**Background**

Operators of stations, shopping centres and exhibition halls have staff walking long rounds to pick up drinks litter. They want a mobile robot with an arm that does this among the public and carries cleaning supplies on the way. We expect to build 100 a year.

We are a robot builder with machining, sheet-metal, welding, painting, printing and electronics shops. We also buy from foundries, forges, moulders, plastic formers, extruders, and makers of drives, sensors and batteries.

**Goals**

- Pick bottles, cans and cups up to 80 mm across off the floor, standing or lying, hold them with 50 N, and put them on the robot's top.
- Arm payload 5 kg at the tool face, tool included; at least 700 mm from shoulder to wrist.
- Carry 120 kg on a flat top of at least 0.25 m², 700 to 900 mm above the floor.
- Drive at 1 m/s on the level, and climb 1 in 12 ramps fully loaded with the arm folded.
- Work 45 minutes between charges with everything switched on.

**Constraints**

- Lifts and doorways: at most 650 mm wide, 1,200 mm long and 1,900 mm high with the arm folded; at most 180 kg empty.
- Indoor floors with hollows and humps of 10 mm.
- 24 V supply, to suit the sites' chargers.
- People walk on every side: the robot must detect them and stop. Wheels and arm must hold when power fails.
- The tool face follows ISO 9409-1-50-4-M6. The arm's foot must also fit our test stands, which have four M8 threads on a 132 mm circle.
- Wheels and battery must be changeable with the arm in place.

The designer's answer:

**Getting down to the floor**

The arm must reach both the floor and a top about 800 mm high, so I start with its height. I put the deck at 812 mm and the arm's foot at 1,022 mm, on a pedestal. The shoulder axis is then 1,185 mm up. Links of 425 and 392 mm give 817 mm from shoulder to wrist.

A pedestal in the middle of the base would balance best, but it fails. With the tool pointing down and its tips 30 mm above the floor, the straight arm is only 160 mm out where it passes the deck, and about 220 mm with its elbow bent outward. The deck's edge is 232 mm out. So the pedestal goes to the front, 288 mm ahead of the middle, and the robot brings its front right corner to the litter.

The gripper, fingers and adapter are 186 mm long. Bolted straight to the tool face they would hang more than 60 mm above the floor, even with the arm at full stretch. A 115 mm extension makes the tool 301 mm long.

**Keeping grip under a changing load**

Two driven wheels and four casters turn the robot on the spot. Fixed drive wheels would lose contact in a hollow. Spring-loaded ones keep a fixed force: at 275 N each, they have 550 N in all, however full the deck is.

The loaded robot weighs 270 x 9.81 = 2,650 N. A 1 in 12 ramp takes 221 N, and rolling at 2% takes 53 N. Sprung wheels would need a friction coefficient of 274 / 550 = 0.50, too much for a wet floor.

I therefore put each drive wheel and the caster behind it on one rocking arm. The pivot is 102 mm behind the axle, and the trailing caster touches the floor 208 mm behind the pivot, so the wheel takes two thirds of the pivot's load. I estimate that the drive wheels carry 40% of the total, about 1,060 N, and need a friction of only 0.26. The stops allow about 4.5 degrees each way, which covers a 15 mm hollow or hump.

Each wheel needs 274 x 0.0625 / 2 = 8.6 N m. The gearmotors give 10 N m rated and 25 N m peak, and 1.1 m/s on 125 mm wheels. Their brakes close without current.

The rocking arms are 20 mm aluminium plate on 14 mm steel sleeves. The chassis is a 5 mm steel plate with a welded tub that holds the battery low down. Four steel posts carry the cabinet, so the plastic shell carries none of that load.

**Six joints from two kits**

With everything stretched level, the 5 kg load sits about 1.15 m from the shoulder and needs 49 N x 1.15 m = 56 N m. I estimate 60 N m more for the arm's own weight. The other joints follow in the same way:

| Joint | Worst holding torque | Rated / peak |
|---|---|---|
| Base | none on a level floor | 67 / 150 N m |
| Shoulder | about 116 N m | 67 / 150 N m |
| Elbow | about 54 N m | 67 / 150 N m |
| Wrist 1 | about 17 N m | 7.8 / 28 N m |
| Wrist 2 | about 16 N m | 7.8 / 28 N m |
| Wrist 3 | little; the load is near its axis | 7.8 / 28 N m |

Two sizes of joint cover this. Each has a frameless motor, a 100 to 1 hollow strain wave reducer with its own crossed roller bearing, and encoders on motor and output. A planetary gear with 5 arcminutes of play would move the wrist about 1.2 mm, which litter would tolerate. I choose strain wave units for their open centre, which keeps cables off the outside, where people and doors could catch them.

The brake is a sprung pin that drops between the spokes of a star. The star slips in a clutch at 1.9 N m, or 190 N m at a large output, to spare the teeth in a stop at speed. The reducer's maker has to confirm that momentary load, which is above the 150 N m peak. With six spokes the shoulder sinks at most 0.6 degrees before it catches, about 12 mm at the load.

The upper arm is an 86 x 80 mm aluminium tube. At its bored ends, the 190 N m at which the clutch slips gives about 13 MPa, or 40 MPa at the pin hole, against a yield of 275 MPa, so strength doesn't set its size. The ends are bonded, and pins set their angle.

**Holding a bottle**

Suction would fail on crushed cans and paper, and air jaws would need a compressor. I use two sliding steel jaws with racks on one pinion of 6 mm pitch radius. A 1.3 N m worm gearmotor gives 1,300 / (2 x 6) = 108 N a finger before losses, twice the 50 N required. The worm holds the grip without power. The pads open to 91 mm.

**Pieces at 100 a year**

The joints take 300 housings of each size a year. That is too few for die-casting tools, so housings and elbow are sand cast round cores and milled only at their seats. Motor cans, flanges and the extension are turned. Frames are laser-cut steel with some bent bar and sawn tube, welded and powder coated; bores that must line up are finished after welding. The shell and skirts are vacuum formed ABS on one-sided tools, with draft on their walls. The pendant case and corner bumpers are printed in nylon. The joint caps are injection moulded, with 1 degree of draft in their screw wells.

**Power, air and cables**

A 24 V, 40 Ah battery feeds a fused power board. A converter makes 48 V for the arm. The cabinet's fan moves about 90 m³/h; 300 W of heat warms that air by 300 / (0.025 x 1.2 x 1,005) = 10 K.

Inside the arm, four wires run from joint to joint through the hollow shafts. The wrist camera has its own thin coax, with loose coils to take up the twist. Both are plugged at every joint, so a joint changes without cutting anything.

Two 270 degree laser scanners at opposite corners look out through the gap under the shell. Stop buttons on pedestal and pendant act on arm and wheels. The wheels get no torque until the arm reports that it is stowed.

**Building and servicing it**

The chassis is welded first, then takes its drives, battery, electronics, skirts and shell. The cabinet frame bolts on as one piece. Joint cores are built on the bench and slid into their housings, and the arm is stacked from the foot outward. Deck and gripper come last.

A side skirt comes off with four screws from below and one plug, which frees the drive wheel. With the arm swung aside, the battery lifts through a 440 x 255 mm opening, after the deck, control box and battery strap are out and the looms across it are laid aside.

**Check against the brief**

- Litter: partly missed. The opening is met at 91 mm. I estimate the lowest tip height at 32 mm, with 11 mm between arm and vehicle. Standing items are within reach, and so is the top, 8 mm below the folded tips, but a lying item thinner than about 64 mm has its widest line below the tips. The extension must grow by 20 mm to 135 mm, which brings the tips down to 32 - 20 = 12 mm and catches lying items from 24 mm up; a can crushed flatter than that would still stay on the floor, and the buyer has to be asked whether it may. The arm must then fold 20 mm higher over the deck. Its gap to the vehicle has to be worked out again, and so has each joint's way out of that fold, past deck, pendant and wrist camera.
- Grip of 50 N: met by calculation; friction in the jaw guides is to be tested.
- Payload of 5 kg: met at rest within peak torque only, at 116 of 150 N m and 17 of 28 N m; what acceleration adds has to be worked out. Shoulder and first two wrist joints exceed their rating with the tool level, so long holds must be avoided. That stays open: those joints need larger reducers, or the buyer must agree to short holds. The supply also slows the arm under lasting load.
- Shoulder to wrist: met, 817 mm.
- Top: met, about 0.32 m² at 812 mm. With 120 kg spread over it, a plain strip across the 6 mm deck sees about 16 MPa. Slot and notch raise that up to 1 + 2 x √(120 / 28) = 5 times, to 80 MPa, and 5052-H32 yields at 190 MPa. The folded gripper hangs only about 8 mm above it, so 0.19 x 0.12 = 0.02 m² must stay clear, which leaves 0.30 m². With the arm stretched ahead over a full deck, I estimate up to 1,000 N on one front caster. That would use up a 100 kg rating, so all four casters are rated for 150 kg. The load stands 38 mm from the stem, and the caster's head bears on the plate out to 23 mm, so stem and weld nut are pulled with 1,000 x (38 - 23) / 23 = 650 N, only 8 MPa in the M12 thread.
- Speed: met, 1.1 m/s. Ramp: met on torque; grip is to be tested.
- Running time: met, 40 Ah / 42 A = 57 minutes when new; below 79% of its capacity the battery must be replaced. A full charge at 10 A takes about four hours, which is slow.
- Width: met, 580 mm. Length: met, about 1,040 mm over the pendant. Height: met, 1,022 + 163 + 403 + 60 = 1,648 mm.
- Mass: met by estimate, about 150 of 180 kg; to be weighed.
- Uneven floors: met for 15 mm under both drive wheels together. A 10 mm hollow under one side only drops that pivot by 7 mm and can lift a front caster, so the load left on each wheel has to be worked out, and rocking is to be tested. The lowest point, beside the drive wheels, clears the floor by 39 mm.
- 24 V supply: met by the 24 V battery; the buyer still has to say whether the sites' chargers suit lithium cells.
- Detecting people: partly missed; the rest is to be tested. The scan plane is 207 mm up and passes over a limb lying on the floor, and even over the 200 mm thick test body that stands for a person lying down. The plane must come down to 180 mm, where that body is 2 x √(100² - 80²) = 120 mm wide, and skirts, light bands, bumpers and shell edge must make way for it. The scanners' heads would then lie at 180 - 32 = 148 mm, under the chassis plate, so their seats have to be worked out anew as well. A limb on its own stays unseen below the plane, an open risk: the skirts need pressure-sensitive edges, or the buyer must decide on it, and the manual must tell operators of it.
- Holding without power: met by calculation for the arm, whose clutches are set to slip above the joints' peak torques, at 190 and 40 N m. Their slip torque, and the wheel brakes on a ramp, are to be tested.
- Tool face and foot pattern: met, with four M6 threads on a 50 mm circle and four 8.5 mm holes on 132 mm.
- Wheel and battery change with the arm in place: met, as the battery measures 330 x 170 mm, though it is slow work.

Two more weak spots remain. With the arm level ahead and 5 kg on it, I estimate only 118 N m holding the tail down. The control box's safety board must be set to stop the arm short of that stretch, which isn't in the model yet; how far it may reach with someone pulling on it has to be worked out. The camera coax flexes on radii of 5 to 8 mm where 10 mm is usual, so its bends must be widened to 10 mm, or its maker must allow less, and it needs a life test.

The model that follows doesn't have the longer extension and the lower scan plane yet, and can't be released without them, nor before the arm's reach is worked out.

design.py (build123d, millimetres) builds the pieces and their assembly, and ends with product, the parts list, where each made piece names the folder of its shop programs. Its other words: bodies: what moves as one, the first standing still; joins: how the copies of a body hold; joints: a tree, each at 0 in the pose drawn; stops: copies that meet at the end of a range; couples: gears, screws, belts and cables; rolls: how it runs on the floor; order: each copy with the way it comes from, and how far; show: about six seconds of the product at work; along: threaded on before the wire is fixed; carries: the load of its use; yearly: how many are made in a year; spec: the ratings, loads, sizes and flows of such a product; drives: what moves each axis; tools: tool points with their payload; harnesses: wires and cables with their ends, holds and runs, cut to length. Part 1 of 5:

FILE: design.py
"""Mobile manipulator: a differential-drive base, a cabinet with a pedestal, a six-axis arm, a parallel gripper and a depth camera."""

import functools
import math
from collections import namedtuple
from types import SimpleNamespace

from build123d import *


# ---------------------------------------------------------------- fasteners
# Screws in metal get medium thread locker, except those of covers.
PITCH = {2: 0.4, 2.5: 0.45, 3: 0.5, 4: 0.7, 5: 0.8, 6: 1, 8: 1.25, 10: 1.5, 12: 1.75}
CLEAR = {2: 2.4, 2.5: 2.9, 3: 3.4, 4: 4.5, 5: 5.5, 6: 6.6, 8: 9, 10: 11, 12: 13}
CAP_HEAD = {2: 3.8, 2.5: 4.5, 3: 5.5, 4: 7, 5: 8.5, 6: 10, 8: 13, 10: 16}
HEX_KEY = {2: 1.5, 2.5: 2, 3: 2.5, 4: 3, 5: 4, 6: 5, 8: 6, 10: 8}
SUNK_HEAD, SUNK_BELOW = 2.24, 0.2  # ISO 10642 head over thread; how far it lies under the face
STUD = 6  # of a stock hexagon standoff
CLINCH_HOLE = 5.4  # for a self-clinching nut M4

# ---------------------------------------------------------------- base
BASE_L, BASE_W, BASE_R = 890, 580, 58
SHELL_LOW, SHELL_TOP, COVER_WALL, COVER_DRAFT = 217, 350, 3, 3
SHELL_RIM = [(0, SHELL_LOW), (5.5, 316, 10), (36, 325, 20), (50, SHELL_TOP, 8)]  # inset, height, radius
EYE_SLOT, EYE_Z = (112, 25), 284  # window of the forward camera
SKIRT_X, SKIRT_Y, SKIRT_DEPTH, SKIRT_EDGE = 432, 280, 36, 6
SKIRT_LOW, SKIRT_ARCH, SKIRT_TOP = 55, 146, 182
SIDE_SKIRT = (-335, 384, 170)  # from, to, half width of the apron
END_SKIRT = (-232, 180, 98)
SIDE_CLIPS, END_CLIPS = (-240, -110, 110, 260), (-173, -70, 70)  # those behind an apron are stays
CLIP_W, CLIP_LEG, CLIP_UP, CLIP_T, CLIP_HOLE, STAY_T, STAY_DOWN = 40, 56, 13, 2, 46, 4, 70
BAND_W, BAND_H, BAND_WALL, BAND_INSET = 26, 16, 2, 6  # light band
SONAR_D, SONAR_Y, SONAR_Z = 14, (-138, -110, 110, 138), 164
CONTACT, CONTACT_Z = (32, 22), (96, 142)  # charging contacts
REAR_BUTTONS = {"On button": (0, SONAR_Z), "Brake release button": (-120, SONAR_Z)}  # along the rear skirt, and height
REAR_FITTINGS = {"Battery isolator": (22, 96), "Charging socket": (-22, 96)}  # in 22 mm holes
ISOLATOR_STUDS = {"in": 9, "out": -9}  # M6, above and below its axis
SCANNER_AT, SCANNER_FOOT, SCANNER_HEAD, SCANNER_PCD = (392, 236), 47, 38, 50
SCAN_Z, SCANNER_WINDOW = 207, (12, 52)  # the scan plane lies in the middle of the window, halfway between light band and shell
BUMPER_AT, BUMPER_R, BUMPER_TOP, BUMPER_SCREWS = (386, -234), 46, 198, ((-10, 28), (-28, 10))
PLATE_Z, PLATE_T, PLATE_L, PLATE_W = 156, 5, 790, 486  # chassis plate
PLATE_TOP = PLATE_Z + PLATE_T
SCANNER_Z = SCAN_Z - sum(SCANNER_WINDOW) / 2
TUB_W, TUB_T, CLEARANCE = 190, 3, 50
BATTERY, BATTERY_SOCKET = (330, 170, 175), (-145, -36)
BATTERY_TOP = CLEARANCE + TUB_T + BATTERY[2]
STRAP_W, STRAP_T, STRAP_FOOT, STRAP_PAD = 40, 2, 24, 12
STRAP_Z = BATTERY_TOP + STRAP_PAD * 2 / 3  # the foam pad is squeezed by a third
WHEEL_D, WHEEL_W, TRACK, AXLE_X, AXLE_D = 125, 32, 445, -38, 15
CASTER_AT, REAR_CASTER_X, CASTER_TRAIL, CASTER_STEM = (304, 203), -310, 38, 22
WELD_NUT = (19, 10, 14.8)  # DIN 929 M12: flats, height and pilot
CROSS_MEMBER, REAR_MEMBER_L, CROSS_SPAN = (440, 25, 6), 290, 84  # a pair under the plate carries the front casters and posts, a shorter pair the rear posts
TUB_L = 2 * CASTER_AT[0] - CROSS_SPAN - CROSS_MEMBER[2]
# Each swing arm is a bogie, with the drive wheel ahead of its pivot and the rear caster behind. The wheel takes two thirds of the pivot's load,
# so its grip grows with what the robot carries, and no spring lifts the tail. It follows a hollow or a hump of 15.
SWING_Y, SWING_T, SWING_PIVOT, SWING_HORNS = 192, 20, (-140, 110), ((-10, 146), (-215, 150))  # the horns stop on the chassis plate
SWING_NECK, CASTER_ROOM = 24, 42  # the neck reaches over the caster, through a window of this radius in the chassis plate
LUG_W, OUTER_LUG_T, INNER_LUG_T, LUG_TAB, TAB_PLAY, WEB_T = 36, 6, 8, (20, 4), 0.2, 6  # a tab sets each lug in its slot for welding
SHIM, END_PLAY = (20, 1), 0.2  # the two shim rings beside a swing arm are picked, from 0.5 to 1.5, to suit the welded fork
LUG_GAP = SWING_T + 2 * SHIM[1] + END_PLAY
PIVOT_SLEEVE = (14, 8.2, 29)  # it slides through the outer lug and is clamped to the inner one
SPEED_WAY, SPEED_WAY_D, SPEED_LEAD_D = (-114, 111), 12, 5  # for the lead of a wheel's safety encoder
GEARBOX_W, GEARBOX_SCREWS = 82, ((-24, 22), (24, 22), (-24, 52), (24, 52))  # from the axle
MOTOR_WAY = (205, 135, 60, 50, 12)  # opening for the motor cables: x, y, length, width, corner
CABLE_WAYS = [MOTOR_WAY[:2], (MOTOR_WAY[0], -MOTOR_WAY[1]), (-CASTER_AT[0], -58)]  # the last leads to the rear skirt
POST_AT, POST_D, POST_NECK, CUSHION_T = (300, 120), 30, 20, 5
POST_SHOULDER = SHELL_TOP - COVER_WALL - 0.8 * CUSHION_T  # rubber washers press the shell under the cabinet's floor
HATCH = (-265, -140, -195)  # cable way into the cabinet: from x, to x, and its outer edge
BAY = (175, -90, 165)  # it widens under the control box, where the battery lifts out: to x, from y, to y
POWER_BOARD, POWER_BOARD_AT, POWER_BOARD_HOLES, POWER_BOARD_LIFT = (100, 110), (-208, -163), (90, 100), 25
POWER_SOCKETS = {"J1": (-38, 18), "J14": (-38, -2), "J2": (10, 27), "J3": (4, 44), "J15": (22, 44), "J4": (10, 10), "J5": (34, -2), "J16": (34, -12), "J17": (42, 12),
                 **{f"J{6 + k}": (2 + 11 * (k % 4), -25 - 17 * (k // 4)) for k in range(8)}}
EYE_POST_X, EYE_SHELF_X, EYE_POST_W, EYE_POST_T = 378, 432, 60, 2
EYE = (99, 20, 23)  # forward depth camera
EYE_SCREWS = 45  # its two M3

# ---------------------------------------------------------------- cabinet
CAB_L, CAB_W, CAB_R, SKIN_T = 760, 456, 55, 2
FLOOR_T, TOE_X, TOE_W = 6, 416, 216
FLOOR_TOP = SHELL_TOP + FLOOR_T
DECK_TOP, DECK_T, DECK_LIP = 812, 6, 4
DECK_LOW = DECK_TOP - DECK_T
DECK_SLOT = (30, 170, 240, 56)  # x, y, length, width
TRAY_DROP, TRAY_T, TRAY_SCREWS = 22, 2, ((-40, 128), (55, 128), (140, 128))
TRAY_FLANGE = (270, 94, 0, (0, 7))  # length, width, corner and middle
LATCHES = ((337, -148), (337, 148), (-360, 0))
HOOP_H, HOOP_T, UPRIGHT, UPRIGHT_WALL, REAR_UPRIGHT_Y = 40, 4, 20, 2, 150
SKIN_SCREWS_X, SKIN_SCREW_FRONT, SKIN_SCREW_REAR = (-255, 0, 255), 117, 40
TAB, TAB_HOLES = (50, 24, 6), (14, 37)  # takes a latch screw
COLUMN_W, COLUMN_X, COLUMN_T, FRONT_T = 112, 280, 3, 4  # COLUMN_X: centre of the round back
COLUMN_FRONT = CAB_L / 2 - FRONT_T
COLUMN_WAY, RESET_AT, BUTTON_HOLE = (330, 600, 50), (354, 851), 12.4  # x, z, diameter; x, z; diameter
MOUNT_Z, ARM_X, TOP_T, TOP_X, TOP_W = 1022, 288, 12, (211, 428), 156
TOP_LOW = MOUNT_Z - TOP_T
PANEL_W, PANEL_Z, PANEL_T, PANEL_SCREWS = 96, (646, 846), 2, (80, 174)
STOP_Z, STOP_HOLE, STOP_TRAVEL, SPARE_Z = 767, 22.5, 4, 388  # IEC 60947-5-1 22 mm hole
TYPE_PLATE, TYPE_PLATE_Z = (60, 110, 0.5), 465
HANDLE_AT, HANDLE_D, HANDLE_L, GRIP_D, GRIP_L = (415, 972), 22, 370, 32, 104
CHEEK_Y, CHEEK_T = 46, 4
PENDANT, PENDANT_HUMP, PENDANT_AT, PENDANT_LEAN = (300, 210, 40), 26, (535, 979), 36  # PENDANT_AT: x, z of the middle of its face
PENDANT_WALL, PENDANT_SPLIT, PENDANT_SCREWS, PENDANT_MOUNT = 3, 16, (276, 180), (140, 50)
SCREEN, SCREEN_DROP, PENDANT_STOP, PENDANT_WAY = (250, 166), 4, 105, 22
SCREEN_BOND = (6, 1, 0.8)  # glue channel behind the window: its outer and inner edge from the window, and depth
PENDANT_POWER, BEZEL = (46, 106), (274, 178, 8, 0.8)  # its on button; length, width, corner and depth of the step round the screen
CRADLE = (170, 100, 4)
# Air comes in through the floor, ahead of the vision computer and at the hatch. The fan blows about 90 m3/h out through the rear of the skins.
FAN, FAN_T, FAN_FLANGE, FAN_BORE, FAN_SCREWS, FAN_PLATE_H = 120, 38, 5, 116, 105, 134
FAN_HOLE, GUARD_T, GUARD_BAR, GUARD_PITCH = 4.3, 3, 2, 8
AIR_INLET, AIR_INLET_D, VENT_W, VENT_PITCH, VENT_ROWS, VENT_EDGE = (326, -174), 80, 7, 10, 10, 6

# Bought boxes: x, y, the face that they stand on, length, width, height
BOXES = {
    "Base computer": (78, 162, PLATE_TOP, 150, 96, 50),
    "Router": (-172, 160, PLATE_TOP, 100, 80, 30),
    "Safety controller": (-250, 30, PLATE_TOP, 100, 110, 60),
    "Contactor": (-75, -160, PLATE_TOP, 45, 60, 55),
    "Motor controller": (70, -164, PLATE_TOP, 120, 96, 30),
    "Control box": (-34, 64, FLOOR_TOP, 475, 268, 423),
    "Converter": (-60, -145, FLOOR_TOP, 100, 90, 160),
    "Vision computer": (150, -145, FLOOR_TOP, 220, 100, 170),
}
EAR = 12  # their fixing ears
# Their sockets: plug, face, and place from the middle of the box's foot (x, y on the top; x, z on the right side; y, z at the rear)
BOX_SOCKETS = {
    "Base computer": {"supply": ("pluggable 3.81 4", "top", -50, -30), "network": ("RJ45", "rear", 10, 30), "safety": ("USB-A", "rear", -20, 30), "drives": ("pluggable 3.81 3", "top", 10, -30), "camera": ("USB-A", "top", 50, -30)},
    "Router": {"supply": ("pluggable 3.81 2", "top", 30, -25), "base": ("RJ45", "top", 20, 10), "cabinet": ("RJ45", "top", -5, -20), "front scanner": ("RJ45", "top", -10, 26), "rear scanner": ("RJ45", "top", -35, -20)},
    "Safety controller": {"supply": ("pluggable 3.81 2", "top", 10, -42), "contactor": ("pluggable 3.81 4", "top", 35, -42), "arm": ("pluggable 3.81 12", "top", -22, -5), "rear scanner": ("pluggable 3.81 8", "top", -30, -42),
                          "front scanner": ("pluggable 3.81 8", "top", 15, 35), "drives": ("pluggable 3.81 4", "top", 32, -14), "sonars": ("pluggable 3.81 12", "top", 15, 12), "computer": ("USB-C", "top", -25, 42),
                          "left wheel": ("pluggable 3.81 6", "top", -32, 21), "right wheel": ("pluggable 3.81 6", "top", 2, -24)},
    "Contactor": {"in": ("XT60", "top", -10, 18), "out": ("XT60", "top", 10, 0), "coil": ("pluggable 3.81 4", "top", -10, -18)},
    "Motor controller": {"supply": ("XT60", "top", -40, 4), "bus": ("pluggable 3.81 3", "top", -5, 30), "left": ("Mini-Fit 2x5", "top", 30, 30), "right": ("Mini-Fit 2x5", "top", 30, -10),
                         "torque off": ("pluggable 3.81 4", "top", -46, 34), "release": ("pluggable 3.81 2", "top", -24, 34)},
    "Control box": {"safety": ("pluggable 3.81 12", "side", -205, 170), "network": ("RJ45", "side", -165, 170), "supply": ("XT60", "side", -20, 270), "vision": ("RJ45", "side", 120, 290),
                    "arm": ("Mini-Fit 2x2", "side", 215, 215), "pendant": ("M12 12", "side", 215, 265), "buttons": ("pluggable 3.81 6", "side", 215, 310)},
    "Converter": {"in": ("XT90", "rear", 15, 100), "out": ("XT60", "top", 6, 0)},
    "Vision computer": {"supply": ("XT60", "top", -90, 25), "network": ("RJ45", "top", -64, -20), "camera": ("SMA", "top", 98, -35)},
}
PLUG_MOUTHS = {"SB50": (36, 16.5, 15), "XT60": (16, 8.6, 8), "XT90": (21.5, 10.5, 10), "SMA": (8.2, 8.2, 4), "RJ45": (14, 13.5, 13), "USB-A": (12.5, 5, 12), "USB-C": (9, 3.2, 6.5), "M12 12": (12, 12, 9), "Mini-Fit 2x2": (10.2, 10, 9), "Mini-Fit 2x5": (22.6, 10, 9),
               **{f"pluggable 3.81 {n}": (3.81 * n + 1.2, 11.4, 6) for n in (2, 3, 4, 6, 8, 12)}}  # length, width, depth

# ---------------------------------------------------------------- arm
SHOULDER_HEIGHT, UPPER_ARM, FOREARM = 162.5, 425, 392.2
ELBOW_OFFSET, WRIST_OFFSET, TOOL_LENGTH = 131, 126.3, 99.6
POSE = dict(base=22, shoulder=-18.5, elbow=-141, wrist_2=90, wrist_3=30)
RATIO, JOINT_SPEED, JOINT_RANGE = 100, 180, 360
SEAT_SLANT, CROWN_SLANT, CAP_WALL, GASKET_T, GASKET_GAP, MOULD_DRAFT = 23, 8, 2.5, 2, 1.35, 1
COLLAR_T, SEAL_GAP, PILOT, NOSE = 2, 1, 2, 3
AIR_GAP, CAN_END, STAR_T, PIN_TRAVEL, BOARD_T, LINER_T = 0.6, STUD + 1, 2, 3, 1.6, 0.3  # the standoffs' studs end inside the can's end wall
SOLENOID_SUNK, SOLENOID_CORNER = 3, 4  # its pocket in that wall
HEAD_H, HEAD_GAP, LINE_PITCH = 0.95, 0.75, 0.08  # the optical head, its gap to the code disc, and the disc's lines
CLUTCH_WASHER_T, TUBE_STEP, TUBE_JOURNAL = 0.8, 0.2, 0.05  # the last two are ground off the cable tube's radius
RING_T, RING_HUB, RING_SCREW_ANGLE = 1.5, 3, 105  # output encoder: magnet, height of its hub, and angle of the hub's set screw

# A port takes a spigot, which a ring of radial screws holds; a rubber band covers their heads.
Port = namedtuple("Port", "od seat spigot band screw length count")
LARGE_PORT, ELBOW_PORT, SMALL_PORT = Port(120, 116, 108, 12, 4, 12, 8), Port(95, 91, 83, 12, 4, 12, 6), Port(78, 75, 68, 8.5, 3, 10, 6)


def joint_sizes(**given):
    """A joint's axis is z, from the output toward the cap; its side port points along x."""
    j = SimpleNamespace(**given)
    j.d = j.port.od
    j.front = -j.collar + COLLAR_T + SEAL_GAP
    j.seat = -j.collar + j.gear_out_z
    j.ledge = j.seat + j.can_flange
    j.input_z = j.seat + j.gear_depth + 6
    j.stack_z = j.input_z + 2
    j.can_inside = j.stack_z + j.stack + j.end_turns + 1.5
    j.can_top = j.can_inside + CAN_END
    j.coil_z = j.can_top - SOLENOID_SUNK
    j.lip_z = j.can_inside + j.bearing[2] + 1
    j.star_z = j.lip_z + 3
    j.clutch_z = j.star_z - CLUTCH_WASHER_T
    j.disc_z = j.star_z + STAR_T + CLUTCH_WASHER_T
    j.clip_z = j.disc_z + j.disc[2]
    j.clip_top = j.clip_z + j.clip[1]
    j.shaft_end = j.bearing[0] - 1
    j.board_z = j.can_top + j.standoff
    j.shaft_top = j.board_z - 1.5
    j.code_z, j.code_r = j.board_z - HEAD_H - HEAD_GAP, j.star[0] / 2 - 4
    j.ring_z = j.board_z + BOARD_T + 1.5
    j.tube_top = j.ring_z + RING_T + RING_HUB
    return j


# disc: outside, thickness, fitted and free height of the clutch's disc spring; clip: groove, thickness and width of its circlip
LARGE = joint_sizes(
    name="Large", port=LARGE_PORT, port_x=73, collar=65, wall=4, cap_seat=34, cap_top=68, cap_round=13,
    cap_r=52.5, cap_angles=(0, 125, -125), cap_screw=3, cap_screw_l=16, cap_post=9,
    gear_od=110, gear_flange=9, gear_pcd=102, gear_screw=4, gear_screws=12, gear_screw_l=20, gear_body=90, gear_depth=27.5,
    gear_out_z=21, gear_out_d=76, out_pcd=57, out_screw_l=12, out_web=6, gear_bore=29, input_d=42, input_pcd=35.5, input_screw=3, input_screw_l=16,
    motor_d=85, stack=13, end_turns=5.5, motor_gap=63, motor_bore=51, rim=2.2, hub=11, bearing=(25, 37, 7), can_flange=3, ledge_t=10,
    disc=(34, 0.6, 0.9, 1.5), clip=(22.9, 1.2, 3),  # 330 N: the star slips at 1.9 N m, or 190 at the output
    tube=(18, 15), star=(44, 6), solenoid=(24, 19, 14, 14), pin=4, standoff=15, board_d=90, board_r=37.5, board_screw=3, bus_d=2.7, rated=67, peak=150)
SMALL = joint_sizes(
    name="Small", port=SMALL_PORT, port_x=48.7, collar=51, wall=3.5, cap_seat=22, cap_top=50, cap_round=9,
    cap_r=33.2, cap_angles=(180, 75, -75), cap_screw=2.5, cap_screw_l=12, cap_post=7,
    gear_od=70, gear_flange=7, gear_pcd=64, gear_screw=3, gear_screws=8, gear_screw_l=16, gear_body=54, gear_depth=18,
    gear_out_z=19, gear_out_d=45, out_pcd=34, out_screw_l=10, out_web=4.5, gear_bore=14, input_d=27, input_pcd=21.5, input_screw=2, input_screw_l=12,
    motor_d=50, stack=8, end_turns=4, motor_gap=35, motor_bore=26, rim=1.6, hub=8, bearing=(15, 24, 5), can_flange=2, ledge_t=8,
    disc=(20, 0.35, 0.55, 0.9), clip=(13.4, 1, 2.1),  # 115 N: the star slips at 0.4 N m, or 40 at the output
    tube=(8, 6.6), star=(26, 4), solenoid=(15, 12, 10, 10), pin=3, standoff=10, board_d=56, board_r=21, board_screw=2.5, bus_d=2.2, rated=7.8, peak=28)
STANDOFF_ANGLES, LEAD_ANGLE = (0, 120, 240), 60
WIRE_CLIP_ANGLE, WIRE_CLIP_H, PEG_HOLE, PEG_INSET = 342, 3, 2.5, 3  # a wire clip is bonded into each drive board's rim
WIRE_SEATS = {"bus": (5.5, 0), "port coax": (5.6, 3.8), "tube coax": (0, 4.9)}  # from its peg, outward and along the rim
CLIP_SHELF = (9, 11)  # holds the coax that goes to the cable tube
# Radius and angle of a drive board's sockets: bus through the tube, bus through the port, motor, brake, coax through the tube, coax through the port
SOCKETS = {"Large": {"J1": (27, 282), "J2": (34, 330), "J3": (33.5, LEAD_ANGLE), "J4": (39, 155), "J5": (41, 12), "J6": (41, 20)},
           "Small": {"J1": (14.8, 180), "J2": (21, 305), "J3": (19.8, LEAD_ANGLE), "J4": (23.6, 145), "J5": (23.5, 19), "J6": (23.5, 32)}}
# Radius, angle and turn of the TVS array at each bus socket, on the board's underside
BUS_TVS = {"Large": {"J1": (29, 269, 192), "J2": (36, 320, 240)}, "Small": {"J1": (20, 173, 180), "J2": (25.3, 288, 240)}}
WRIST_EXTRA = WRIST_OFFSET - SMALL.collar - SMALL.port_x
FOOT_D, FOOT_PCD, FOOT_RIM, FOOT_SOLE, FOOT_BORE, FOOT_PINS, SCALLOP = 149, 132, 16, 12, 100, 120, (58.5, 18)
FOOT_H = SHOULDER_HEIGHT - LARGE.collar
UPPER_TUBE, FORE_TUBE, FLARE, SLEEVE = (86, 80, -1), (75, 70, 1), 14, 25  # tubes: outside, bore, and the side of their pins
BOND_CUT, GLUE_LINE, TUBE_PIN = 0.3, 0.1, (4, 6)  # a tube's ends are bored for the bond, and a pin clocks each sleeve
ELBOW_END, ELBOW_WALL = 87, 5
ELBOW_Z = ELBOW_OFFSET - LARGE.collar
# Sections of the elbow: x and z at the inside of the bend, x and z at its outside, and width
ELBOW_ROWS = [(60, 12, -60, 12, 120), (60.5, 14, -56, 39, 118), (62, 16, -39, 71, 113), (65, 17.5, -8, 97, 107), (69, 18.5, 34, 111, 100), (75, 18.5, 75, 113.5, 95)]
TOOL_D, TOOL_FLOOR, SENSOR, SENSOR_PCD, SOCKET_Z = 75, (23, 27), (60, 12), 46, 15  # depths from the tool housing's mouth
SOCKET_PITCH = 0.5  # IEC 61076-2-104 M8 socket, screwed in from the front
COAX_D, COAX_ANGLE = 0.81, 120  # the camera's line, and its feed-through in the tool housing
COAX_SLEEVE, COAX_SEAT = (2.4, 2), (2, 1.4)  # a slit silicone sleeve, across and long, is squeezed into an open seat of the wire clip: bore and mouth
SENSOR_PILOTS, SENSOR_PIN = (34, 25), (3, 6)  # a pilot and a dowel locate the sensor in the housing, and the flange on the sensor
FLANGE_D, FLANGE_PCD, FLANGE_PILOT, FLANGE_OUT = 63, 50, 31.5, 6.5  # ISO 9409-1-50-4-M6
PILOT_PLAY, SENSOR_RIM_UNDER = 0.08, 0.03  # of a pilot that goes in together with a close dowel; how far the sensor's own pilot lies under its size
FLANGE_T = TOOL_LENGTH - SMALL.collar - TOOL_FLOOR[1] - SENSOR[1]

# ---------------------------------------------------------------- gripper: z runs from the adapter toward the finger tips
EXTENSION_L, EXTENSION_FOOT, STEM_D, STEM_BORE = 115, 8, 38, 20  # it brings the fingers down to litter on the ground
STEM_SEAT, STEM_PCD, STEM_PIN, TOOL_PILOT_H = 22, 30, (4, 10), 4
ADAPTER = (86, 63, 12)
GRIPPER, GRIPPER_NECK, GRIPPER_STEP, GRIPPER_SCREWS = (120, 56, 72), 86, 22, (70, 42)
ACTUATOR, ACTUATOR_Z, ACTUATOR_SCREWS, ACTUATOR_PILOT = (50, 35, 28), 33, (36, 13), 14
JAW_W, JAW_X, JAW_Z, JAW_PAD, JAW_PLAY = 22, (6, 54), 44, 16, 0.05
CHANNEL_Z = JAW_Z - 0.5
RIB, RIBS_Z = 3, (50, 56, 62)
# Each jaw's rack passes under the other jaw and carries the first rib, so 68 mm stay in the guide when it is open. Ribs and teeth are greased.
MODULE, PINION_TEETH, PRESSURE_ANGLE, BACKLASH, PINION_SQUARE, RACK_H = 0.6, 20, 20, 0.03, 5, 10
PINION_R, JAW_HEAD_Z = MODULE * PINION_TEETH / 2, RIBS_Z[1] - RIB / 2 + JAW_PLAY
STROKE, JAW_OPEN, JAW_STOP = 46, 3, (46, 3, 1.5)  # JAW_STOP: z and size of the stop screw, and depth of its slot
GRIP_RANGE, GRIP_TORQUE = [round(math.degrees(mm / PINION_R), 2) for mm in (-JAW_OPEN, STROKE - JAW_OPEN)], 1.3  # of the pinion
PROBE = (55.5, 6.5, 8)  # jaw sensor: x, diameter, and width of its slot
# The pads meet before the stroke ends and open to 91, for a bottle or a cup. Each finger presses with 50 N and more.
FINGER_W, FINGER_SCREWS, FINGER_WELL, PAD_T = 22, (32, 46), 9, 2
FINGER = [(16, 0), (54, 0), (54, 16), (38, 16, 5), (38, 70), (12, 100), (1.7, 100), (1.7, 80), (16, 72, 5)]
CAMERA, CAMERA_X, FRAME_T, FRAME_SCREWS = (124, 29, 26), -112, 4, (-37, 20)
CAMERA_SCREWS, CAMERA_PLUG_Y = 95, -20  # two M4 and the coax socket in the back of a 124 mm depth camera
CAMERA_SEAM = (9, 0.4)  # of its back cover: place and width


# ================================================================ drawing aids
def sides(points):
    """The lines and arcs of a closed outline, as (start, end, radius); the radius is + to the left. A third number on a point rounds (+) or chamfers (-) that corner."""
    cuts = []
    for before, here, after in zip([points[-1], *points], points, [*points[1:], points[0]]):
        p, size = Vector(here[:2]), here[2] if len(here) > 2 else 0
        a, b = (Vector(before[:2]) - p).normalized(), (Vector(after[:2]) - p).normalized()
        reach = size / math.tan(math.radians(a.get_angle(b)) / 2) if size > 0 else -size
        cuts.append((p + a * reach, p + b * reach, math.copysign(size, b.cross(a).Z) if size > 0 else 0))
    chain = [s for cut, following in zip(cuts, [*cuts[1:], cuts[0]]) for s in (cut, (cut[1], following[0], 0))]
    return [s for s in chain if (s[1] - s[0]).length > 1e-6]


def sketch(points, plane=Plane.XY):
    with BuildSketch(plane) as face:
        with BuildLine():
            for a, b, radius in sides(points):
                RadiusArc(a, b, -radius) if radius else Line(a, b)
        make_face()
    return face.sketch


def turn(points, mode=Mode.ADD):
    """Revolves a half section of (radius, z) points about z."""
    revolve(sketch(points, Plane.XZ), Axis.Z, mode=mode)


def pad(points, low, high, plane=Plane.XY, mode=Mode.ADD):
    extrude(sketch(points, plane.offset(low)), amount=high - low, dir=plane.z_dir, mode=mode)


def rod(d, low, high, at=(0, 0), plane=Plane.XY, mode=Mode.ADD):
    with Locations(plane.location * Pos(*at, (low + high) / 2)):
        Cylinder(d / 2, high - low, mode=mode)


def oblong(length, width, corner=0, at=(0, 0)):
    return [(at[0] + u * length / 2, at[1] + v * width / 2, corner) for u, v in ((-1, -1), (1, -1), (1, 1), (-1, 1))]


def grid(length, width, at=(0, 0)):
    return [p[:2] for p in oblong(length, width, 0, at)]


def polar(radius, angle):
    return radius * math.cos(math.radians(angle)), radius * math.sin(math.radians(angle))


def circle(pcd, count, start=0):
    return [polar(pcd / 2, start + 360 * k / count) for k in range(count)]


def hexagon(flats):
    return circle(flats / math.cos(math.pi / 6), 6)


def beside(line, gap):
    """An open line of points moved to its left, with its radii kept concentric."""
    ways = [(Vector(b[:2]) - Vector(a[:2])).normalized() for a, b in zip(line, line[1:])]
    moved = []
    for p, a, b in zip(line, [ways[0], *ways], [*ways, ways[-1]]):
        q = Vector(p[:2]) + Vector(0, 0, 1).cross(a + b) * (gap / (1 + a.dot(b)))
        moved.append((q.X, q.Y, p[2] - gap * math.copysign(1, a.cross(b).Z)) if len(p) > 2 else (q.X, q.Y))
    return moved


def strip(line, thickness):
    """The section of bent sheet that lies to the left of a line."""
    return [*line, *beside(line, thickness)[::-1]]


Drilling = namedtuple("Drilling", "at along d depth tap thread sink ream flat fine", defaults=(0, 0, 0, False, False, 0))
DOWN, UP = (0, 0, -1), (0, 0, 1)


def tapped(at, along, size, thread, through=False):
    return Drilling(at, along, round(size - PITCH[size], 2), thread if through else thread + 3 * PITCH[size], size, thread)


def drill(holes):
    for h in holes:
        mouth = Plane(h.at, z_dir=h.along)
        if h.depth > h.thread:
            rod(h.d, 0, h.depth, plane=mouth, mode=Mode.SUBTRACT)
        if h.tap:
            rod(h.tap, 0, h.thread, plane=mouth, mode=Mode.SUBTRACT)
        if h.sink:
            with Locations(mouth.location * Pos(0, 0, h.sink / 4)):
                Cone(h.sink / 2, 0, h.sink / 2, mode=Mode.SUBTRACT)


def pierce(d, places, low, high, plane=Plane.XY):
    with Locations(*[plane.location * Pos(*p, (low + high) / 2) for p in places]):
        Cylinder(d / 2, high - low, mode=Mode.SUBTRACT)


def turned(section, holes=()):
    with BuildPart() as piece:
        turn(section)
        drill(holes)
    return piece.part


def ring(outside, bore, length):
    return turned([(bore / 2, 0), (outside / 2, 0), (outside / 2, length), (bore / 2, length)])


# ================================================================ standard parts
def make_screw(kind, size, length):
    r = size / 2
    head = {"Cap": [(r, 0), (CAP_HEAD[size] / 2, 0), (CAP_HEAD[size] / 2, size, -0.1 * size), (0, size)],
            "Button": [(r, 0), (0.95 * size, 0), (0.95 * size, 0.55 * size, 0.47 * size), (0, 0.55 * size)],
            "Sunk": [(r, r - SUNK_HEAD * r), (SUNK_HEAD * r, 0), (0, 0)]}[kind]
    with BuildPart() as screw:
        turn([(0, -length), (r, -length, -0.1 * size), *head])
        pad(hexagon(HEX_KEY[size] if kind == "Cap" else 0.63 * size), head[-1][1] - 0.4 * size, head[-1][1], mode=Mode.SUBTRACT)
    return screw.part


def make_set_screw(size, length):
    with BuildPart() as screw:
        turn([(0, -length), (size / 2, -length, -0.12 * size), (size / 2, 0), (0, 0)])
        pad(hexagon(size / 2), -size / 2, 0, mode=Mode.SUBTRACT)
    return screw.part


def make_lock_nut(size, flats):
    with BuildPart() as nut:
        pad(hexagon(flats), 0, 0.85 * size)
        rod(0.9 * flats, 0, 1.15 * size)
        rod(size, 0, 1.15 * size, mode=Mode.SUBTRACT)
    return nut.part


def make_nut(size, flats, height):
    with BuildPart() as nut:
        pad(hexagon(flats), 0, height)
        rod(size, 0, height, mode=Mode.SUBTRACT)
    return nut.part


def make_dowel(d, length):
    lead = min(0.5, d / 10)
    return turned([(0, 0), (d / 2, 0, -lead), (d / 2, length, -lead), (0, length)])


def make_insert():
    return turned([(2, -6), (2.5, -6), (2.5, 0), (2, 0)])


def make_weld_nut():
    flats, height, pilot = WELD_NUT
    with BuildPart() as nut:
        pad(hexagon(flats), 0, height)
        rod(pilot, -1.4, 0)
        rod(12, -1.4, height, mode=Mode.SUBTRACT)
    return nut.part


def make_clinch_nut():
    return turned([(2, -0.9), (CLINCH_HOLE / 2, -0.9), (CLINCH_HOLE / 2, 0), (3.95, 0), (3.95, 2), (2, 2)])


def make_standoff(size, length):
    flats, pitch = size + 2.5, PITCH[size]
    with BuildPart() as pillar:
        rod(1.18 * flats, 0, length)
        chamfer(pillar.edges().filter_by(GeomType.CIRCLE), 0.08 * flats)
        with BuildSketch():
            RegularPolygon(flats / 2, 6, major_radius=False, rotation=30)
        extrude(amount=length, mode=Mode.INTERSECT)
        rod(size, length - 2 * size, length, mode=Mode.SUBTRACT)
        rod(size - 1.3 * pitch, -1.5 * pitch, 0)
        rod(size, -STUD, -1.5 * pitch)
        chamfer(pillar.edges().group_by(Axis.Z)[0], 0.6 * pitch)
    return pillar.part


# ================================================================ arm
def radial(port, d, z, frame=Location()):
    """The mouths of a ring of radial holes, with z pointing outward."""
    return [frame * Rot(0, 0, 360 * (k + 0.5) / port.count) * Pos(d / 2, 0, z) * Rot(0, 90, 0) for k in range(port.count)]


def port_holes(port, mouth):
    return [Drilling(p.position, -Plane(p).z_dir, CLEAR[port.screw], (port.seat - port.spigot) / 2 + 0.5, sink=SUNK_HEAD * port.screw + 2 * SUNK_BELOW)
            for p in radial(port, port.seat, -port.band / 2, mouth)]


def spigot_holes(port, shoulder, bore=None):
    thread = (port.spigot - bore) / 2 + 0.5 if bore else port.length - 2
    return [tapped(p.position, -Plane(p).z_dir, port.screw, thread, bool(bore)) for p in radial(port, port.spigot, shoulder - port.band / 2)]


def spigot(port, shoulder):
    """The outside of a spigot, from its tip to its shoulder; 0.1 of play."""
    r = port.spigot / 2 - 0.05
    return [(r, shoulder - port.band + 0.5, -0.5), (r, shoulder)]


def port_cut(port, mouth):
    """The seat of the band, and the bore of the spigot with its lead-in."""
    r, plane = port.spigot / 2, Plane(mouth * Rot(90, 0, 0))
    for points in ([(0, -port.band), (r, -port.band), (r, -0.5), (r + 0.5, 0), (0, 0)], oblong(6, port.band, 0, (port.seat / 2 + 3, -port.band / 2))):
        revolve(sketch(points, plane), Axis(mouth.position, Plane(mouth).z_dir), mode=Mode.SUBTRACT)


def side_port(j):
    return Pos(j.port_x, 0, 0) * Rot(0, 90, 0)


def slanted(z, angle):
    return Plane(Pos(0, 0, z) * Rot(0, -angle, 0))


def cap_feet(j):
    """Where the three posts of a cap stand in its housing."""
    return [(x, y, round(j.cap_seat + x * math.tan(math.radians(SEAT_SLANT)) - 2.5)) for x, y in (polar(j.cap_r, a) for a in j.cap_angles)]


def housing_room(j, stock=0, past=0):
    """The cored inside of a housing: stock stays in its bores, and it runs past the three openings."""
    r, gear, can = j.d / 2 - j.wall, j.gear_od / 2 + 0.5 - stock, j.gear_body / 2 + 2 - stock
    top, ledge_top = j.d / 2 + 4 + past, j.ledge + j.ledge_t
    with BuildPart() as room:
        rod(j.port.spigot - 3, 0, j.port_x + past, plane=Plane.YZ)
        rod(j.d - 2, -j.d, ledge_top, mode=Mode.SUBTRACT)
        turn([(0, j.front - past), (gear, j.front - past), (gear, j.ledge - stock), (can, j.ledge - stock), (can, ledge_top), (r, ledge_top), (r, top), (0, top)])
        for angle, (_, _, z) in zip(j.cap_angles, cap_feet(j)):
            w = 3 * j.cap_screw + 0.5
            pad(oblong(2 * w, w, w / 2, (j.cap_r + w / 2, 0)), z - j.cap_screw_l + 2, z + 8, Plane(Rot(0, 0, angle)), Mode.SUBTRACT)
    return room.part


def housing_gear_holes(j):
    return [tapped((x, y, j.ledge), UP, j.gear_screw, j.ledge_t, True) for x, y in circle(j.gear_pcd, j.gear_screws, 180 / j.gear_screws)]


def housing_cap_holes(j):
    return [h for x, y, z in cap_feet(j) for h in (Drilling((x, y, z + 6), DOWN, 2 * j.cap_screw + 1, 6, flat=True),
                                                   tapped((x, y, z), DOWN, j.cap_screw, j.cap_screw_l - j.cap_post + 1.5))]


def make_housing(j):
    with BuildPart() as housing:
        rod(j.d, j.front, j.d / 2 + 2)
        rod(j.d - 1, 0, j.port_x, plane=Plane.YZ)
        add(housing_room(j), mode=Mode.SUBTRACT)
        split(bisect_by=slanted(j.cap_seat, SEAT_SLANT), keep=Keep.BOTTOM)
        port_cut(j.port, side_port(j))
        for r, z in ((j.gear_od / 2 + 0.5, j.front), (j.gear_body / 2 + 2, j.ledge)):
            turn([(0, z), (r + 0.5, z), (r - 0.5, z + 1), (0, z + 1)], Mode.SUBTRACT)
        drill([*housing_gear_holes(j), *housing_cap_holes(j), *port_holes(j.port, side_port(j))])
    return housing.part


def cap_rim(j):
    return j.cap_seat + GASKET_GAP / math.cos(math.radians(SEAT_SLANT))


def cap_body(j, wall=0):
    """Lofted from the slanted seat to the nearly level crown; with a wall, the room inside."""
    with BuildPart() as dome:
        for rise, inset in ((0, 0), (0.1, 0.01), (0.35, 0.04), (0.6, 0.11), (0.82, 0.3), (0.95, 0.62), (1, 1)):
            angle, r = SEAT_SLANT + (CROWN_SLANT - SEAT_SLANT) * rise, j.d / 2 - wall - inset * (j.cap_round - wall / 2)
            with BuildSketch(slanted(cap_rim(j) + (j.cap_top - wall - cap_rim(j)) * rise, angle)):
                Ellipse(r / math.cos(math.radians(angle)), r, rotation=180 - j.cap_angles[0])
        loft()
    return dome.part


def cap_room(j):
    """The inside, less the bosses round the screw wells."""
    boss = CAP_HEAD[j.cap_screw] + 3.7
    with BuildPart() as room:
        add(cap_body(j, CAP_WALL))
        for angle, (_, _, z) in zip(j.cap_angles, cap_feet(j)):
            extrude(sketch(oblong(2 * boss, boss, boss / 2 - 0.5, (j.cap_r + boss / 2, 0)), Plane(Rot(0, 0, angle)).offset(z - 5)), amount=j.cap_top, taper=-MOULD_DRAFT, mode=Mode.SUBTRACT)
    return room.part


def drafted(radius, low, high):
    return [(radius, low), (radius + (high - low) * math.tan(math.radians(MOULD_DRAFT)), high)]


def cap_well(j):
    return turned([(0, 0), *drafted(CLEAR[j.cap_screw] / 2, 0, j.cap_post), *drafted(CAP_HEAD[j.cap_screw] / 2 + 0.3, j.cap_post, j.cap_top), (0, j.cap_top)])


def make_cap(j):
    leg, pin = turned([(0, 0), *drafted(j.cap_screw + 0.1, 0, j.cap_post), (0, j.cap_post)]), cap_well(j)
    with BuildPart() as cap:
        add(cap_body(j))
        add(cap_room(j), mode=Mode.SUBTRACT)
        with Locations(cap_feet(j)):
            add(leg)
            add(pin, mode=Mode.SUBTRACT)
    return cap.part


def make_gasket(j):
    with BuildPart() as gasket:
        with BuildSketch():
            for r, mode in ((j.d / 2 - 0.2, Mode.ADD), (j.d / 2 - CAP_WALL, Mode.SUBTRACT)):
                Ellipse(r / math.cos(math.radians(SEAT_SLANT)), r, mode=mode)
        extrude(amount=GASKET_T)
    return gasket.part


def make_band(port):
    """It is stretched 2.2% onto its seat."""
    return ring(port.od + 1, round(0.978 * port.seat, 1), port.band)


def make_lip_seal(j):
    """Its collar is 0.4 tight in the housing; the output flange squeezes its narrow lip by 20%."""
    r, rim, lip = j.gear_od / 2 + 0.7, j.d / 2 - 0.2, SEAL_GAP / 0.8
    return turned([(r - 2, 3), (r, 3), (r, 0), (rim, 0), (rim, -lip), (rim - 0.3, -lip), (rim - 1, -0.7), (r - 2, -0.7)])


def make_gear_case(j):
    """Strain wave unit: rigid ring and outer race of the crossed rollers."""
    r, nose, back = j.gear_body / 2 - 0.015, -j.collar + NOSE, j.seat + j.gear_depth
    section = [(j.gear_out_d / 2 + 0.05, nose), (r, nose, -0.8), (r, j.seat - j.gear_flange), (j.gear_od / 2, j.seat - j.gear_flange), (j.gear_od / 2, j.seat), (r, j.seat),
               (r, back, -0.8), (j.gear_bore / 2 + 3.05, back), (j.gear_bore / 2 + 3.05, j.seat - 2), (j.gear_out_d / 2 + 0.05, j.seat - 2)]
    return turned(section, [Drilling((*h.at[:2], j.seat), DOWN, CLEAR[j.gear_screw], j.gear_flange) for h in housing_gear_holes(j)])


def gear_output_holes(j):
    return [tapped((x, y, -j.collar), UP, j.gear_screw, 8, True) for x, y in circle(j.out_pcd, j.gear_screws)]


def make_gear_output(j):
    """Strain wave unit: flexspline and inner race."""
    r = j.gear_out_d / 2 - 0.01
    return turned([(j.gear_bore / 2 + 3.5, -j.collar), (r, -j.collar, -0.5), (r, j.seat - 2.1), (j.gear_bore / 2 + 3.5, j.seat - 2.1)], gear_output_holes(j))


def gear_input_holes(j):
    return [tapped((x, y, j.input_z), DOWN, j.input_screw, 5.9, True) for x, y in circle(j.input_pcd, 6)]


def make_wave_generator(j):
    r, end, back = j.gear_bore / 2, j.input_d / 2 - 0.01, j.seat + j.gear_depth + 0.1
    return turned([(r, 1 - j.collar), (r + 3, 1 - j.collar), (r + 3, back), (end, back), (end, j.input_z, -0.5), (r, j.input_z)], gear_input_holes(j))


def make_stator(j):
    return ring(j.motor_d, j.motor_gap, j.stack)


def make_end_winding(j):
    return turned(oblong((j.motor_d - j.motor_gap) / 2 - j.rim - 1, j.end_turns, 1.5, ((j.motor_d + j.motor_gap) / 4 - j.rim / 2, j.end_turns / 2)))


def make_rotor(j):
    return ring(j.motor_gap - 2 * AIR_GAP, j.motor_bore, j.stack)


def make_bearing_ring(j, outer):
    # The balls are drawn as a ridge of the inner ring, which runs in the outer ring's groove
    bore, outside, width = j.bearing
    seat, race = (outside if outer else bore) / 2, bore / 2 + 0.16 * (outside - bore) + 0.04 * outer
    return turned([(seat, 0, -0.3), (race, 0), (race, 0.3 * width), (race + 0.15 * width, width / 2), (race, 0.7 * width), (race, width), (seat, width, -0.3)])


def make_wave_spring(j):
    # 1.3 high when free, and 1 as fitted; its waves are drawn as a cone
    inner, outer = j.bearing[1] / 2 - 2.25, j.bearing[1] / 2 - 0.2
    return turned([(inner, -0.3), (outer, 0.6), (outer, 1), (inner, 0.1)])


def make_tube_bush(j):
    """Greased. Pressed in, it leaves 0.12 of play on the tube's journal; its collar is caught under the board."""
    r = j.tube[0] / 2
    return turned([(r + 0.05, 0), (r + 1.04, 0), (r + 1.04, 6), (r + 2, 6), (r + 2, 6.5), (r + 0.05, 6.5)])


def rotor_shaft_section(j):
    bore, pilot, hub, seat = j.tube[0] / 2 + 1, j.input_d / 2, j.motor_bore / 2 - 0.02, j.bearing[0] / 2 + 0.005
    skirt, hub_top, end = j.input_z - 3, j.input_z + j.hub, j.shaft_end / 2 - 0.05
    return [(bore, j.input_z), (pilot, j.input_z), (pilot, skirt, -0.3), (j.motor_bore / 2 + 2.5, skirt, -0.3), (j.motor_bore / 2 + 2.5, j.stack_z), (hub, j.stack_z), (hub, hub_top, -0.3),
            (j.bearing[0] / 2 + 1, hub_top), (j.bearing[0] / 2 + 1, j.can_inside), (seat, j.can_inside), (seat, j.clutch_z), (end, j.clutch_z), (end, j.shaft_top, -0.3), (bore, j.shaft_top, -0.3)]


def rotor_shaft_holes(j):
    return [Drilling((x, y, j.input_z), UP, CLEAR[j.input_screw], j.hub) for x, y in circle(j.input_pcd, 6)]


def shaft_flat(j):
    """How far the two flats that drive the clutch washers lie from the axis."""
    return j.shaft_end / 2 - 1


def clip_groove(j):
    """Diameter, lower flank and width of the DIN 471 groove."""
    return j.clip[0], j.clip_z - 0.1, j.clip[1] + 0.1


def make_rotor_shaft(j):
    root, low, width = clip_groove(j)
    with BuildPart() as shaft:
        turn(rotor_shaft_section(j))
        turn(oblong(2, width, 0, (root / 2 + 1, low + width / 2)), Mode.SUBTRACT)
        for s in (-1, 1):
            pad(oblong(4, 20, 0, (s * (shaft_flat(j) + 2), 0)), j.clutch_z, j.shaft_top, mode=Mode.SUBTRACT)
        drill(rotor_shaft_holes(j))
    return shaft.part

def can_section(j):
    body, motor, race = j.gear_body / 2, j.motor_d / 2 + 0.025, j.bearing[1] / 2 + 0.005
    room, stack_top, boss_top, pilot_top = j.motor_d / 2 - j.rim + 0.5, j.stack_z + j.stack, j.lip_z + 1.5, j.ledge + j.ledge_t
    return [(body, j.seat, -0.5), (j.gear_od / 2, j.seat), (j.gear_od / 2, j.ledge, -0.5), (body + 1.98, j.ledge), (body + 1.98, pilot_top), (body + 1.5, pilot_top + 1),
            (body + 1.5, j.can_top, -1), (race + 2, j.can_top), (race, boss_top), (race - 2, boss_top), (race - 2, j.lip_z), (race, j.lip_z), (race, j.can_inside, -0.3),
            (room, j.can_inside), (room, stack_top), (motor, stack_top), (motor, j.seat + j.gear_depth + 1, -0.5), (body, j.seat + j.gear_depth + 1)]


def solenoid_screws(j):
    start, length, width, _ = j.solenoid
    return [(-start - length / 2 + 2, s * (width / 2 + 2.5)) for s in (-1, 1)]


def lead_at(j):
    return polar((j.motor_d + j.motor_gap) / 4 - j.rim, LEAD_ANGLE)


def can_holes(j):
    return [*(Drilling((*h.at[:2], j.seat), UP, CLEAR[j.gear_screw], j.can_flange) for h in housing_gear_holes(j)),
            *(tapped((*polar(j.board_r, a), j.can_top), DOWN, j.board_screw, CAN_END, True) for a in STANDOFF_ANGLES),
            *(tapped((*p, j.coil_z), DOWN, 2, CAN_END - SOLENOID_SUNK, True) for p in solenoid_screws(j)),
            Drilling((*lead_at(j), j.can_top), DOWN, 2 * j.pin, CAN_END)]


def solenoid_pocket(j):
    """It is open toward the can's rim."""
    start, length, width, _ = j.solenoid
    return oblong(length + 10, width + 12, SOLENOID_CORNER, (-start - length / 2 - 4.5, 0))


def make_can(j):
    with BuildPart() as can:
        turn(can_section(j))
        pad(solenoid_pocket(j), j.coil_z, j.can_top, mode=Mode.SUBTRACT)
        drill(can_holes(j))
    return can.part


def make_star(j):
    """It rides on the shaft between two sprung washers, and slips when the pin catches it at speed."""
    d, spokes = j.star
    with BuildPart() as star:
        with BuildSketch():
            Circle(d / 2 - PIN_TRAVEL)
            with PolarLocations(d / 2 - 3, spokes, 180 / spokes):
                Rectangle(6, j.pin + 1)
            Circle(j.shaft_end / 2 + 0.05, mode=Mode.SUBTRACT)
        extrude(amount=STAR_T)
    return star.part


def make_clutch_washer(j):
    with BuildPart() as washer:
        with BuildSketch():
            Circle(j.disc[0] / 2)
            with BuildSketch(mode=Mode.SUBTRACT):
                Circle(j.shaft_end / 2 + 0.05)
                Rectangle(2 * shaft_flat(j) + 0.2, j.disc[0], mode=Mode.INTERSECT)
        extrude(amount=CLUTCH_WASHER_T)
    return washer.part


def make_clutch_spring(j):
    """It is drawn 0.2 into the washer that it presses."""
    outside, t, fitted, _ = j.disc
    inner, outer = j.shaft_end / 2 + 0.1, outside / 2 - 0.1
    return turned([(inner, fitted - t), (outer, -0.2), (outer, t - 0.2), (inner, fitted)])


def make_circlip(j):
    root, t, width = j.clip
    eyes = [(s * width, root / 2 + width / 2 + 0.2) for s in (-1, 1)]
    with BuildPart() as clip:
        with BuildSketch():
            Circle(root / 2 + width)
            with Locations(*eyes):
                Circle(0.85 * width)
                Circle(0.85, mode=Mode.SUBTRACT)
            Circle(root / 2, mode=Mode.SUBTRACT)
            Rectangle(1.5, root, align=(Align.CENTER, Align.MIN), mode=Mode.SUBTRACT)
        extrude(amount=t)
    return clip.part


def pin_plane(j):
    """Across the brake pin, with z pointing away from the joint's axis."""
    return Plane((0, 0, j.star_z + STAR_T / 2), z_dir=(-1, 0, 0))


def make_solenoid(j):
    start, length, width, height = j.solenoid
    with BuildPart() as frame:
        pad(oblong(length, width, 1, (-start - length / 2, 0)), j.coil_z, j.coil_z + height)
        pad(oblong(5, width + 10, 2, (solenoid_screws(j)[0][0], 0)), j.coil_z, j.coil_z + 1.5)
        pierce(CLEAR[2], solenoid_screws(j), j.coil_z, j.coil_z + 1.5)
        rod(j.pin + 0.06, start, start + 3, plane=pin_plane(j), mode=Mode.SUBTRACT)
        rod(j.pin + 2.06, start + 3, start + length - 1, plane=pin_plane(j), mode=Mode.SUBTRACT)
    return frame.part


def make_brake_pin(j):
    """Drawn pulled in; without current its spring puts it between the spokes of the star."""
    start, length = j.solenoid[:2]
    with BuildPart() as pin:
        rod(j.pin, j.star[0] / 2 + 0.6, start + length - 1, plane=pin_plane(j))
        rod(j.pin + 2, start + 3 + PIN_TRAVEL, start + length - 1, plane=pin_plane(j))
    return pin.part


def make_motor_encoder(j):
    """A reflective code disc, so that the output's ring is the only magnet near the board."""
    bore, r = j.shaft_end / 2 - 0.02, j.code_r + 2
    return turned([(bore, j.clip_top), (bore + 2, j.clip_top), (bore + 2, j.code_z - 0.8), (r, j.code_z - 0.8), (r, j.code_z), (bore, j.code_z)])


def tube_seat(j):
    """The radius of the cable tube's ends, which carry the output flange and the encoder ring."""
    return j.tube[0] / 2 - TUBE_STEP


def ring_holes(j):
    return [tapped((tube_seat(j) + RING_HUB, 0, RING_T + RING_HUB / 2), (-1, 0, 0), 2, RING_HUB + 0.3, True)]


def make_output_encoder(j):
    bore, hub, r, top = tube_seat(j) + 0.015, tube_seat(j) + RING_HUB, j.star[0] / 2 - 2.5, RING_T + RING_HUB
    return turned([(bore, 0), (r, 0), (r, RING_T), (hub, RING_T), (hub, top), (bore, top)], ring_holes(j))


def board_flat(j):
    """The board is cut back this far from the axis, where the motor's leads come up."""
    return j.board_d / 2 - j.pin - 1


def make_drive_board(j):
    with BuildPart() as board:
        rod(j.board_d, 0, BOARD_T)
        pad(oblong(10, j.board_d, 0, (board_flat(j) + 5, 0)), 0, BOARD_T, Plane(Rot(0, 0, LEAD_ANGLE)), Mode.SUBTRACT)
        pierce(j.tube[0] + 2, [(0, 0)], 0, BOARD_T)
        pierce(PEG_HOLE, [polar(j.board_d / 2 - PEG_INSET, WIRE_CLIP_ANGLE)], 0, BOARD_T)
        pierce(j.board_screw + 0.2, [polar(j.board_r, a) for a in STANDOFF_ANGLES], 0, BOARD_T)
    return board.part


def make_wire_clip(j):
    """The bus wires snap in one by one, and each coax from the side, in its sleeve. The lip lies against the board's rim, so that the clip can't turn."""
    x, y = WIRE_SEATS["bus"]
    with BuildPart() as clip:
        pad([(-2, -2.6, 1), (8.2, -2.6, 2), (8.2, 5, 1.5), (PEG_INSET + 0.1, 5, 1.5), (PEG_INSET + 0.1, 2.6), (-2, 2.6, 1)], -BOARD_T, WIRE_CLIP_H)
        rod(j.board_d + 0.1, -BOARD_T, 0, (PEG_INSET - j.board_d / 2, 0), mode=Mode.SUBTRACT)
        rod(PEG_HOLE - 2 * GLUE_LINE, -BOARD_T, 0)
        pierce(j.bus_d, [(x, y)], -BOARD_T, WIRE_CLIP_H)
        pad([(-1.5, 0), (2.6, 0), (2.6, CLIP_SHELF[0]), (6.1, CLIP_SHELF[0]), (6.1, CLIP_SHELF[1]), (-1.5, CLIP_SHELF[1], 2)], -2, 2, Plane.YZ)
        for u, v in (WIRE_SEATS["port coax"], WIRE_SEATS["tube coax"]):
            pierce(COAX_SEAT[0], [(u, v)], -BOARD_T, CLIP_SHELF[1])
            pad(oblong(COAX_SEAT[1], 4, 0, (u, v + 2)), -BOARD_T, CLIP_SHELF[1], mode=Mode.SUBTRACT)
        pad(oblong(round(0.4 * j.bus_d, 1), 4, 0, (x, y - 2)), -BOARD_T, WIRE_CLIP_H, mode=Mode.SUBTRACT)
    return clip.part


def cable_tube_length(j):
    return j.tube_top + j.collar + j.out_web


def cable_tube_steps(j):
    """Radius, start and end of the flange's seat, the bush's journal and the ring's seat."""
    end = cable_tube_length(j)
    shoulder = end - RING_T - RING_HUB
    return [(tube_seat(j), 0, j.out_web), (j.tube[0] / 2 - TUBE_JOURNAL, shoulder - 13, shoulder), (tube_seat(j), shoulder, end)]


def make_cable_tube(j):
    with BuildPart() as tube:
        add(ring(*j.tube, cable_tube_length(j)))
        for r, low, high in cable_tube_steps(j):
            turn([(r, low), (r + 1, low), (r + 1, high), (r, high)], Mode.SUBTRACT)
    return tube.part


def make_tube_liner(j):
    """Both ends are flared hot over the tube after fitting."""
    r, rim, end = j.tube[1] / 2, tube_seat(j) - 0.05, cable_tube_length(j)
    return turned([(r - LINER_T, -LINER_T), (rim, -LINER_T), (rim, 0), (r, 0), (r, end), (rim, end), (rim, end + LINER_T), (r - LINER_T, end + LINER_T)])


def output_flange_section(j, extra=0):
    face, back, pocket, bore = -j.collar, -j.collar + PILOT, j.out_pcd / 2 + j.gear_screw + 1, tube_seat(j) + GLUE_LINE / 2
    outside = spigot(j.port, face - extra)
    return [(pocket, outside[0][1], -1), *outside, (j.d / 2, face - extra), (j.d / 2, back), (j.gear_out_d / 2, back, -0.3), (j.gear_out_d / 2, face),
            (bore, face), (bore, face - j.out_web), (pocket, face - j.out_web)]


def output_flange_holes(j, extra=0):
    return [*(Drilling(h.at, DOWN, CLEAR[j.gear_screw], j.out_web) for h in gear_output_holes(j)), *spigot_holes(j.port, -j.collar - extra)]


def make_output_flange(j, extra=0):
    return turned(output_flange_section(j, extra), output_flange_holes(j, extra))


def flare(port, tube):
    return FLARE if port.seat > tube[0] else COLLAR_T


def tube_end_bore(port):
    return port.spigot - 4 * port.screw - 2


def tube_end_section(port, tube):
    """A spigot below z = 0, a flare to the tube, and a sleeve that is bonded into it."""
    high, sleeve, mouth, outside = flare(port, tube), tube[1] / 2 + BOND_CUT - GLUE_LINE, tube_end_bore(port) / 2, spigot(port, 0)
    top, bore = high + SLEEVE, tube[1] / 2 - 3
    bell = [(port.seat / 2, 3, 1), (tube[0] / 2, 7, 8)] if high > COLLAR_T else []
    inside = [(bore, 0, -1), (mouth, -5)] if mouth > bore else [(bore, 6), (mouth, 2)]
    return [(mouth, outside[0][1], -1), *outside, (port.seat / 2, 0), *bell, (tube[0] / 2, high), (sleeve, high), (sleeve, top, -0.5), (bore, top, -1), *inside]


def tube_pin_hole(tube, z):
    return Drilling((tube[2] * tube[0] / 2, 0, z), (-tube[2], 0, 0), TUBE_PIN[0], TUBE_PIN[1] + 1)


def tube_end_holes(port, tube):
    return [*spigot_holes(port, 0, tube_end_bore(port)), tube_pin_hole(tube, flare(port, tube) + SLEEVE / 2)]


def make_tube_end(port, tube):
    return turned(tube_end_section(port, tube), tube_end_holes(port, tube))


def arm_tube_section(tube, length):
    r, bore, seat, deep = tube[0] / 2, tube[1] / 2, tube[1] / 2 + BOND_CUT, SLEEVE + 1
    return [(seat, 0, -0.5), (r, 0), (r, length), (seat, length, -0.5), (seat, length - deep), (bore, length - deep - 1), (bore, deep + 1), (seat, deep)]


def arm_tube_holes(tube, length):
    return [tube_pin_hole(tube, z) for z in (SLEEVE / 2, length - SLEEVE / 2)]


def make_arm_tube(tube, length):
    return turned(arm_tube_section(tube, length), arm_tube_holes(tube, length))


UPPER_TUBE_L = UPPER_ARM - 2 * (LARGE.port_x + FLARE)
FORE_TUBE_L = FOREARM - ELBOW_END - FLARE - SMALL.port_x - COLLAR_T
ELBOW_MOUTHS = ((LARGE_PORT, Rot(180, 0, 0)), (ELBOW_PORT, Pos(ELBOW_END, 0, ELBOW_Z) * Rot(0, 90, 0)))


@functools.cache
def elbow_body(wall=0):
    """The bend between the two ports; with a wall, the room inside, which narrows toward them."""
    with BuildPart() as bend:
        for (x0, z0, x1, z1, width), more in zip(ELBOW_ROWS, (2.5, 0.5, 0, 0, 0.5, 2.5)):
            across, less = Vector(x0 - x1, 0, z0 - z1), wall and wall + more
            with BuildSketch(Plane(((x0 + x1) / 2, 0, (z0 + z1) / 2), across, across.cross(Vector(0, 1, 0)))):
                Ellipse(across.length / 2 - less, min(width, across.length) / 2 - less)
        loft()
    return bend.part


def elbow_holes():
    return [h for port, mouth in ELBOW_MOUTHS for h in port_holes(port, mouth)]


def make_elbow():
    with BuildPart() as elbow:
        add(elbow_body())
        add(elbow_body(ELBOW_WALL), mode=Mode.SUBTRACT)
        for port, mouth in ELBOW_MOUTHS:
            rod(port.seat, -port.band, 0, plane=Plane(mouth))
            port_cut(port, mouth)
        drill(elbow_holes())
    return elbow.part


def foot_section():
    p, neck = LARGE_PORT, FOOT_H - LARGE_PORT.band
    return [(FOOT_BORE / 2, 0, -1), (FOOT_D / 2, 0, -0.5), (FOOT_D / 2, FOOT_RIM, 30), (p.od / 2, neck - 4, 20), (p.od / 2, neck), (p.seat / 2, neck), (p.seat / 2, FOOT_H),
            (p.spigot / 2, FOOT_H, -0.5), (p.spigot / 2, FOOT_RIM), (FOOT_BORE / 2, FOOT_SOLE)]


def foot_holes():
    return [*(Drilling((x, y, 0), UP, 8.5, FOOT_SOLE) for x, y in circle(FOOT_PCD, 4, 45)), *(Drilling((x, y, 0), UP, 8.05, 10, ream=True) for x, y in circle(FOOT_PINS, 2)),
            *port_holes(LARGE_PORT, Pos(0, 0, FOOT_H))]


def make_foot():
    root, r = SCALLOP
    with BuildPart() as foot:
        turn(foot_section())
        for angle in range(45, 360, 90):
            pad(oblong(4 * r, 2 * r, r, (root + 2 * r, 0)), FOOT_SOLE, FOOT_H, Plane(Rot(0, 0, angle)), Mode.SUBTRACT)
        drill(foot_holes())
    return foot.part
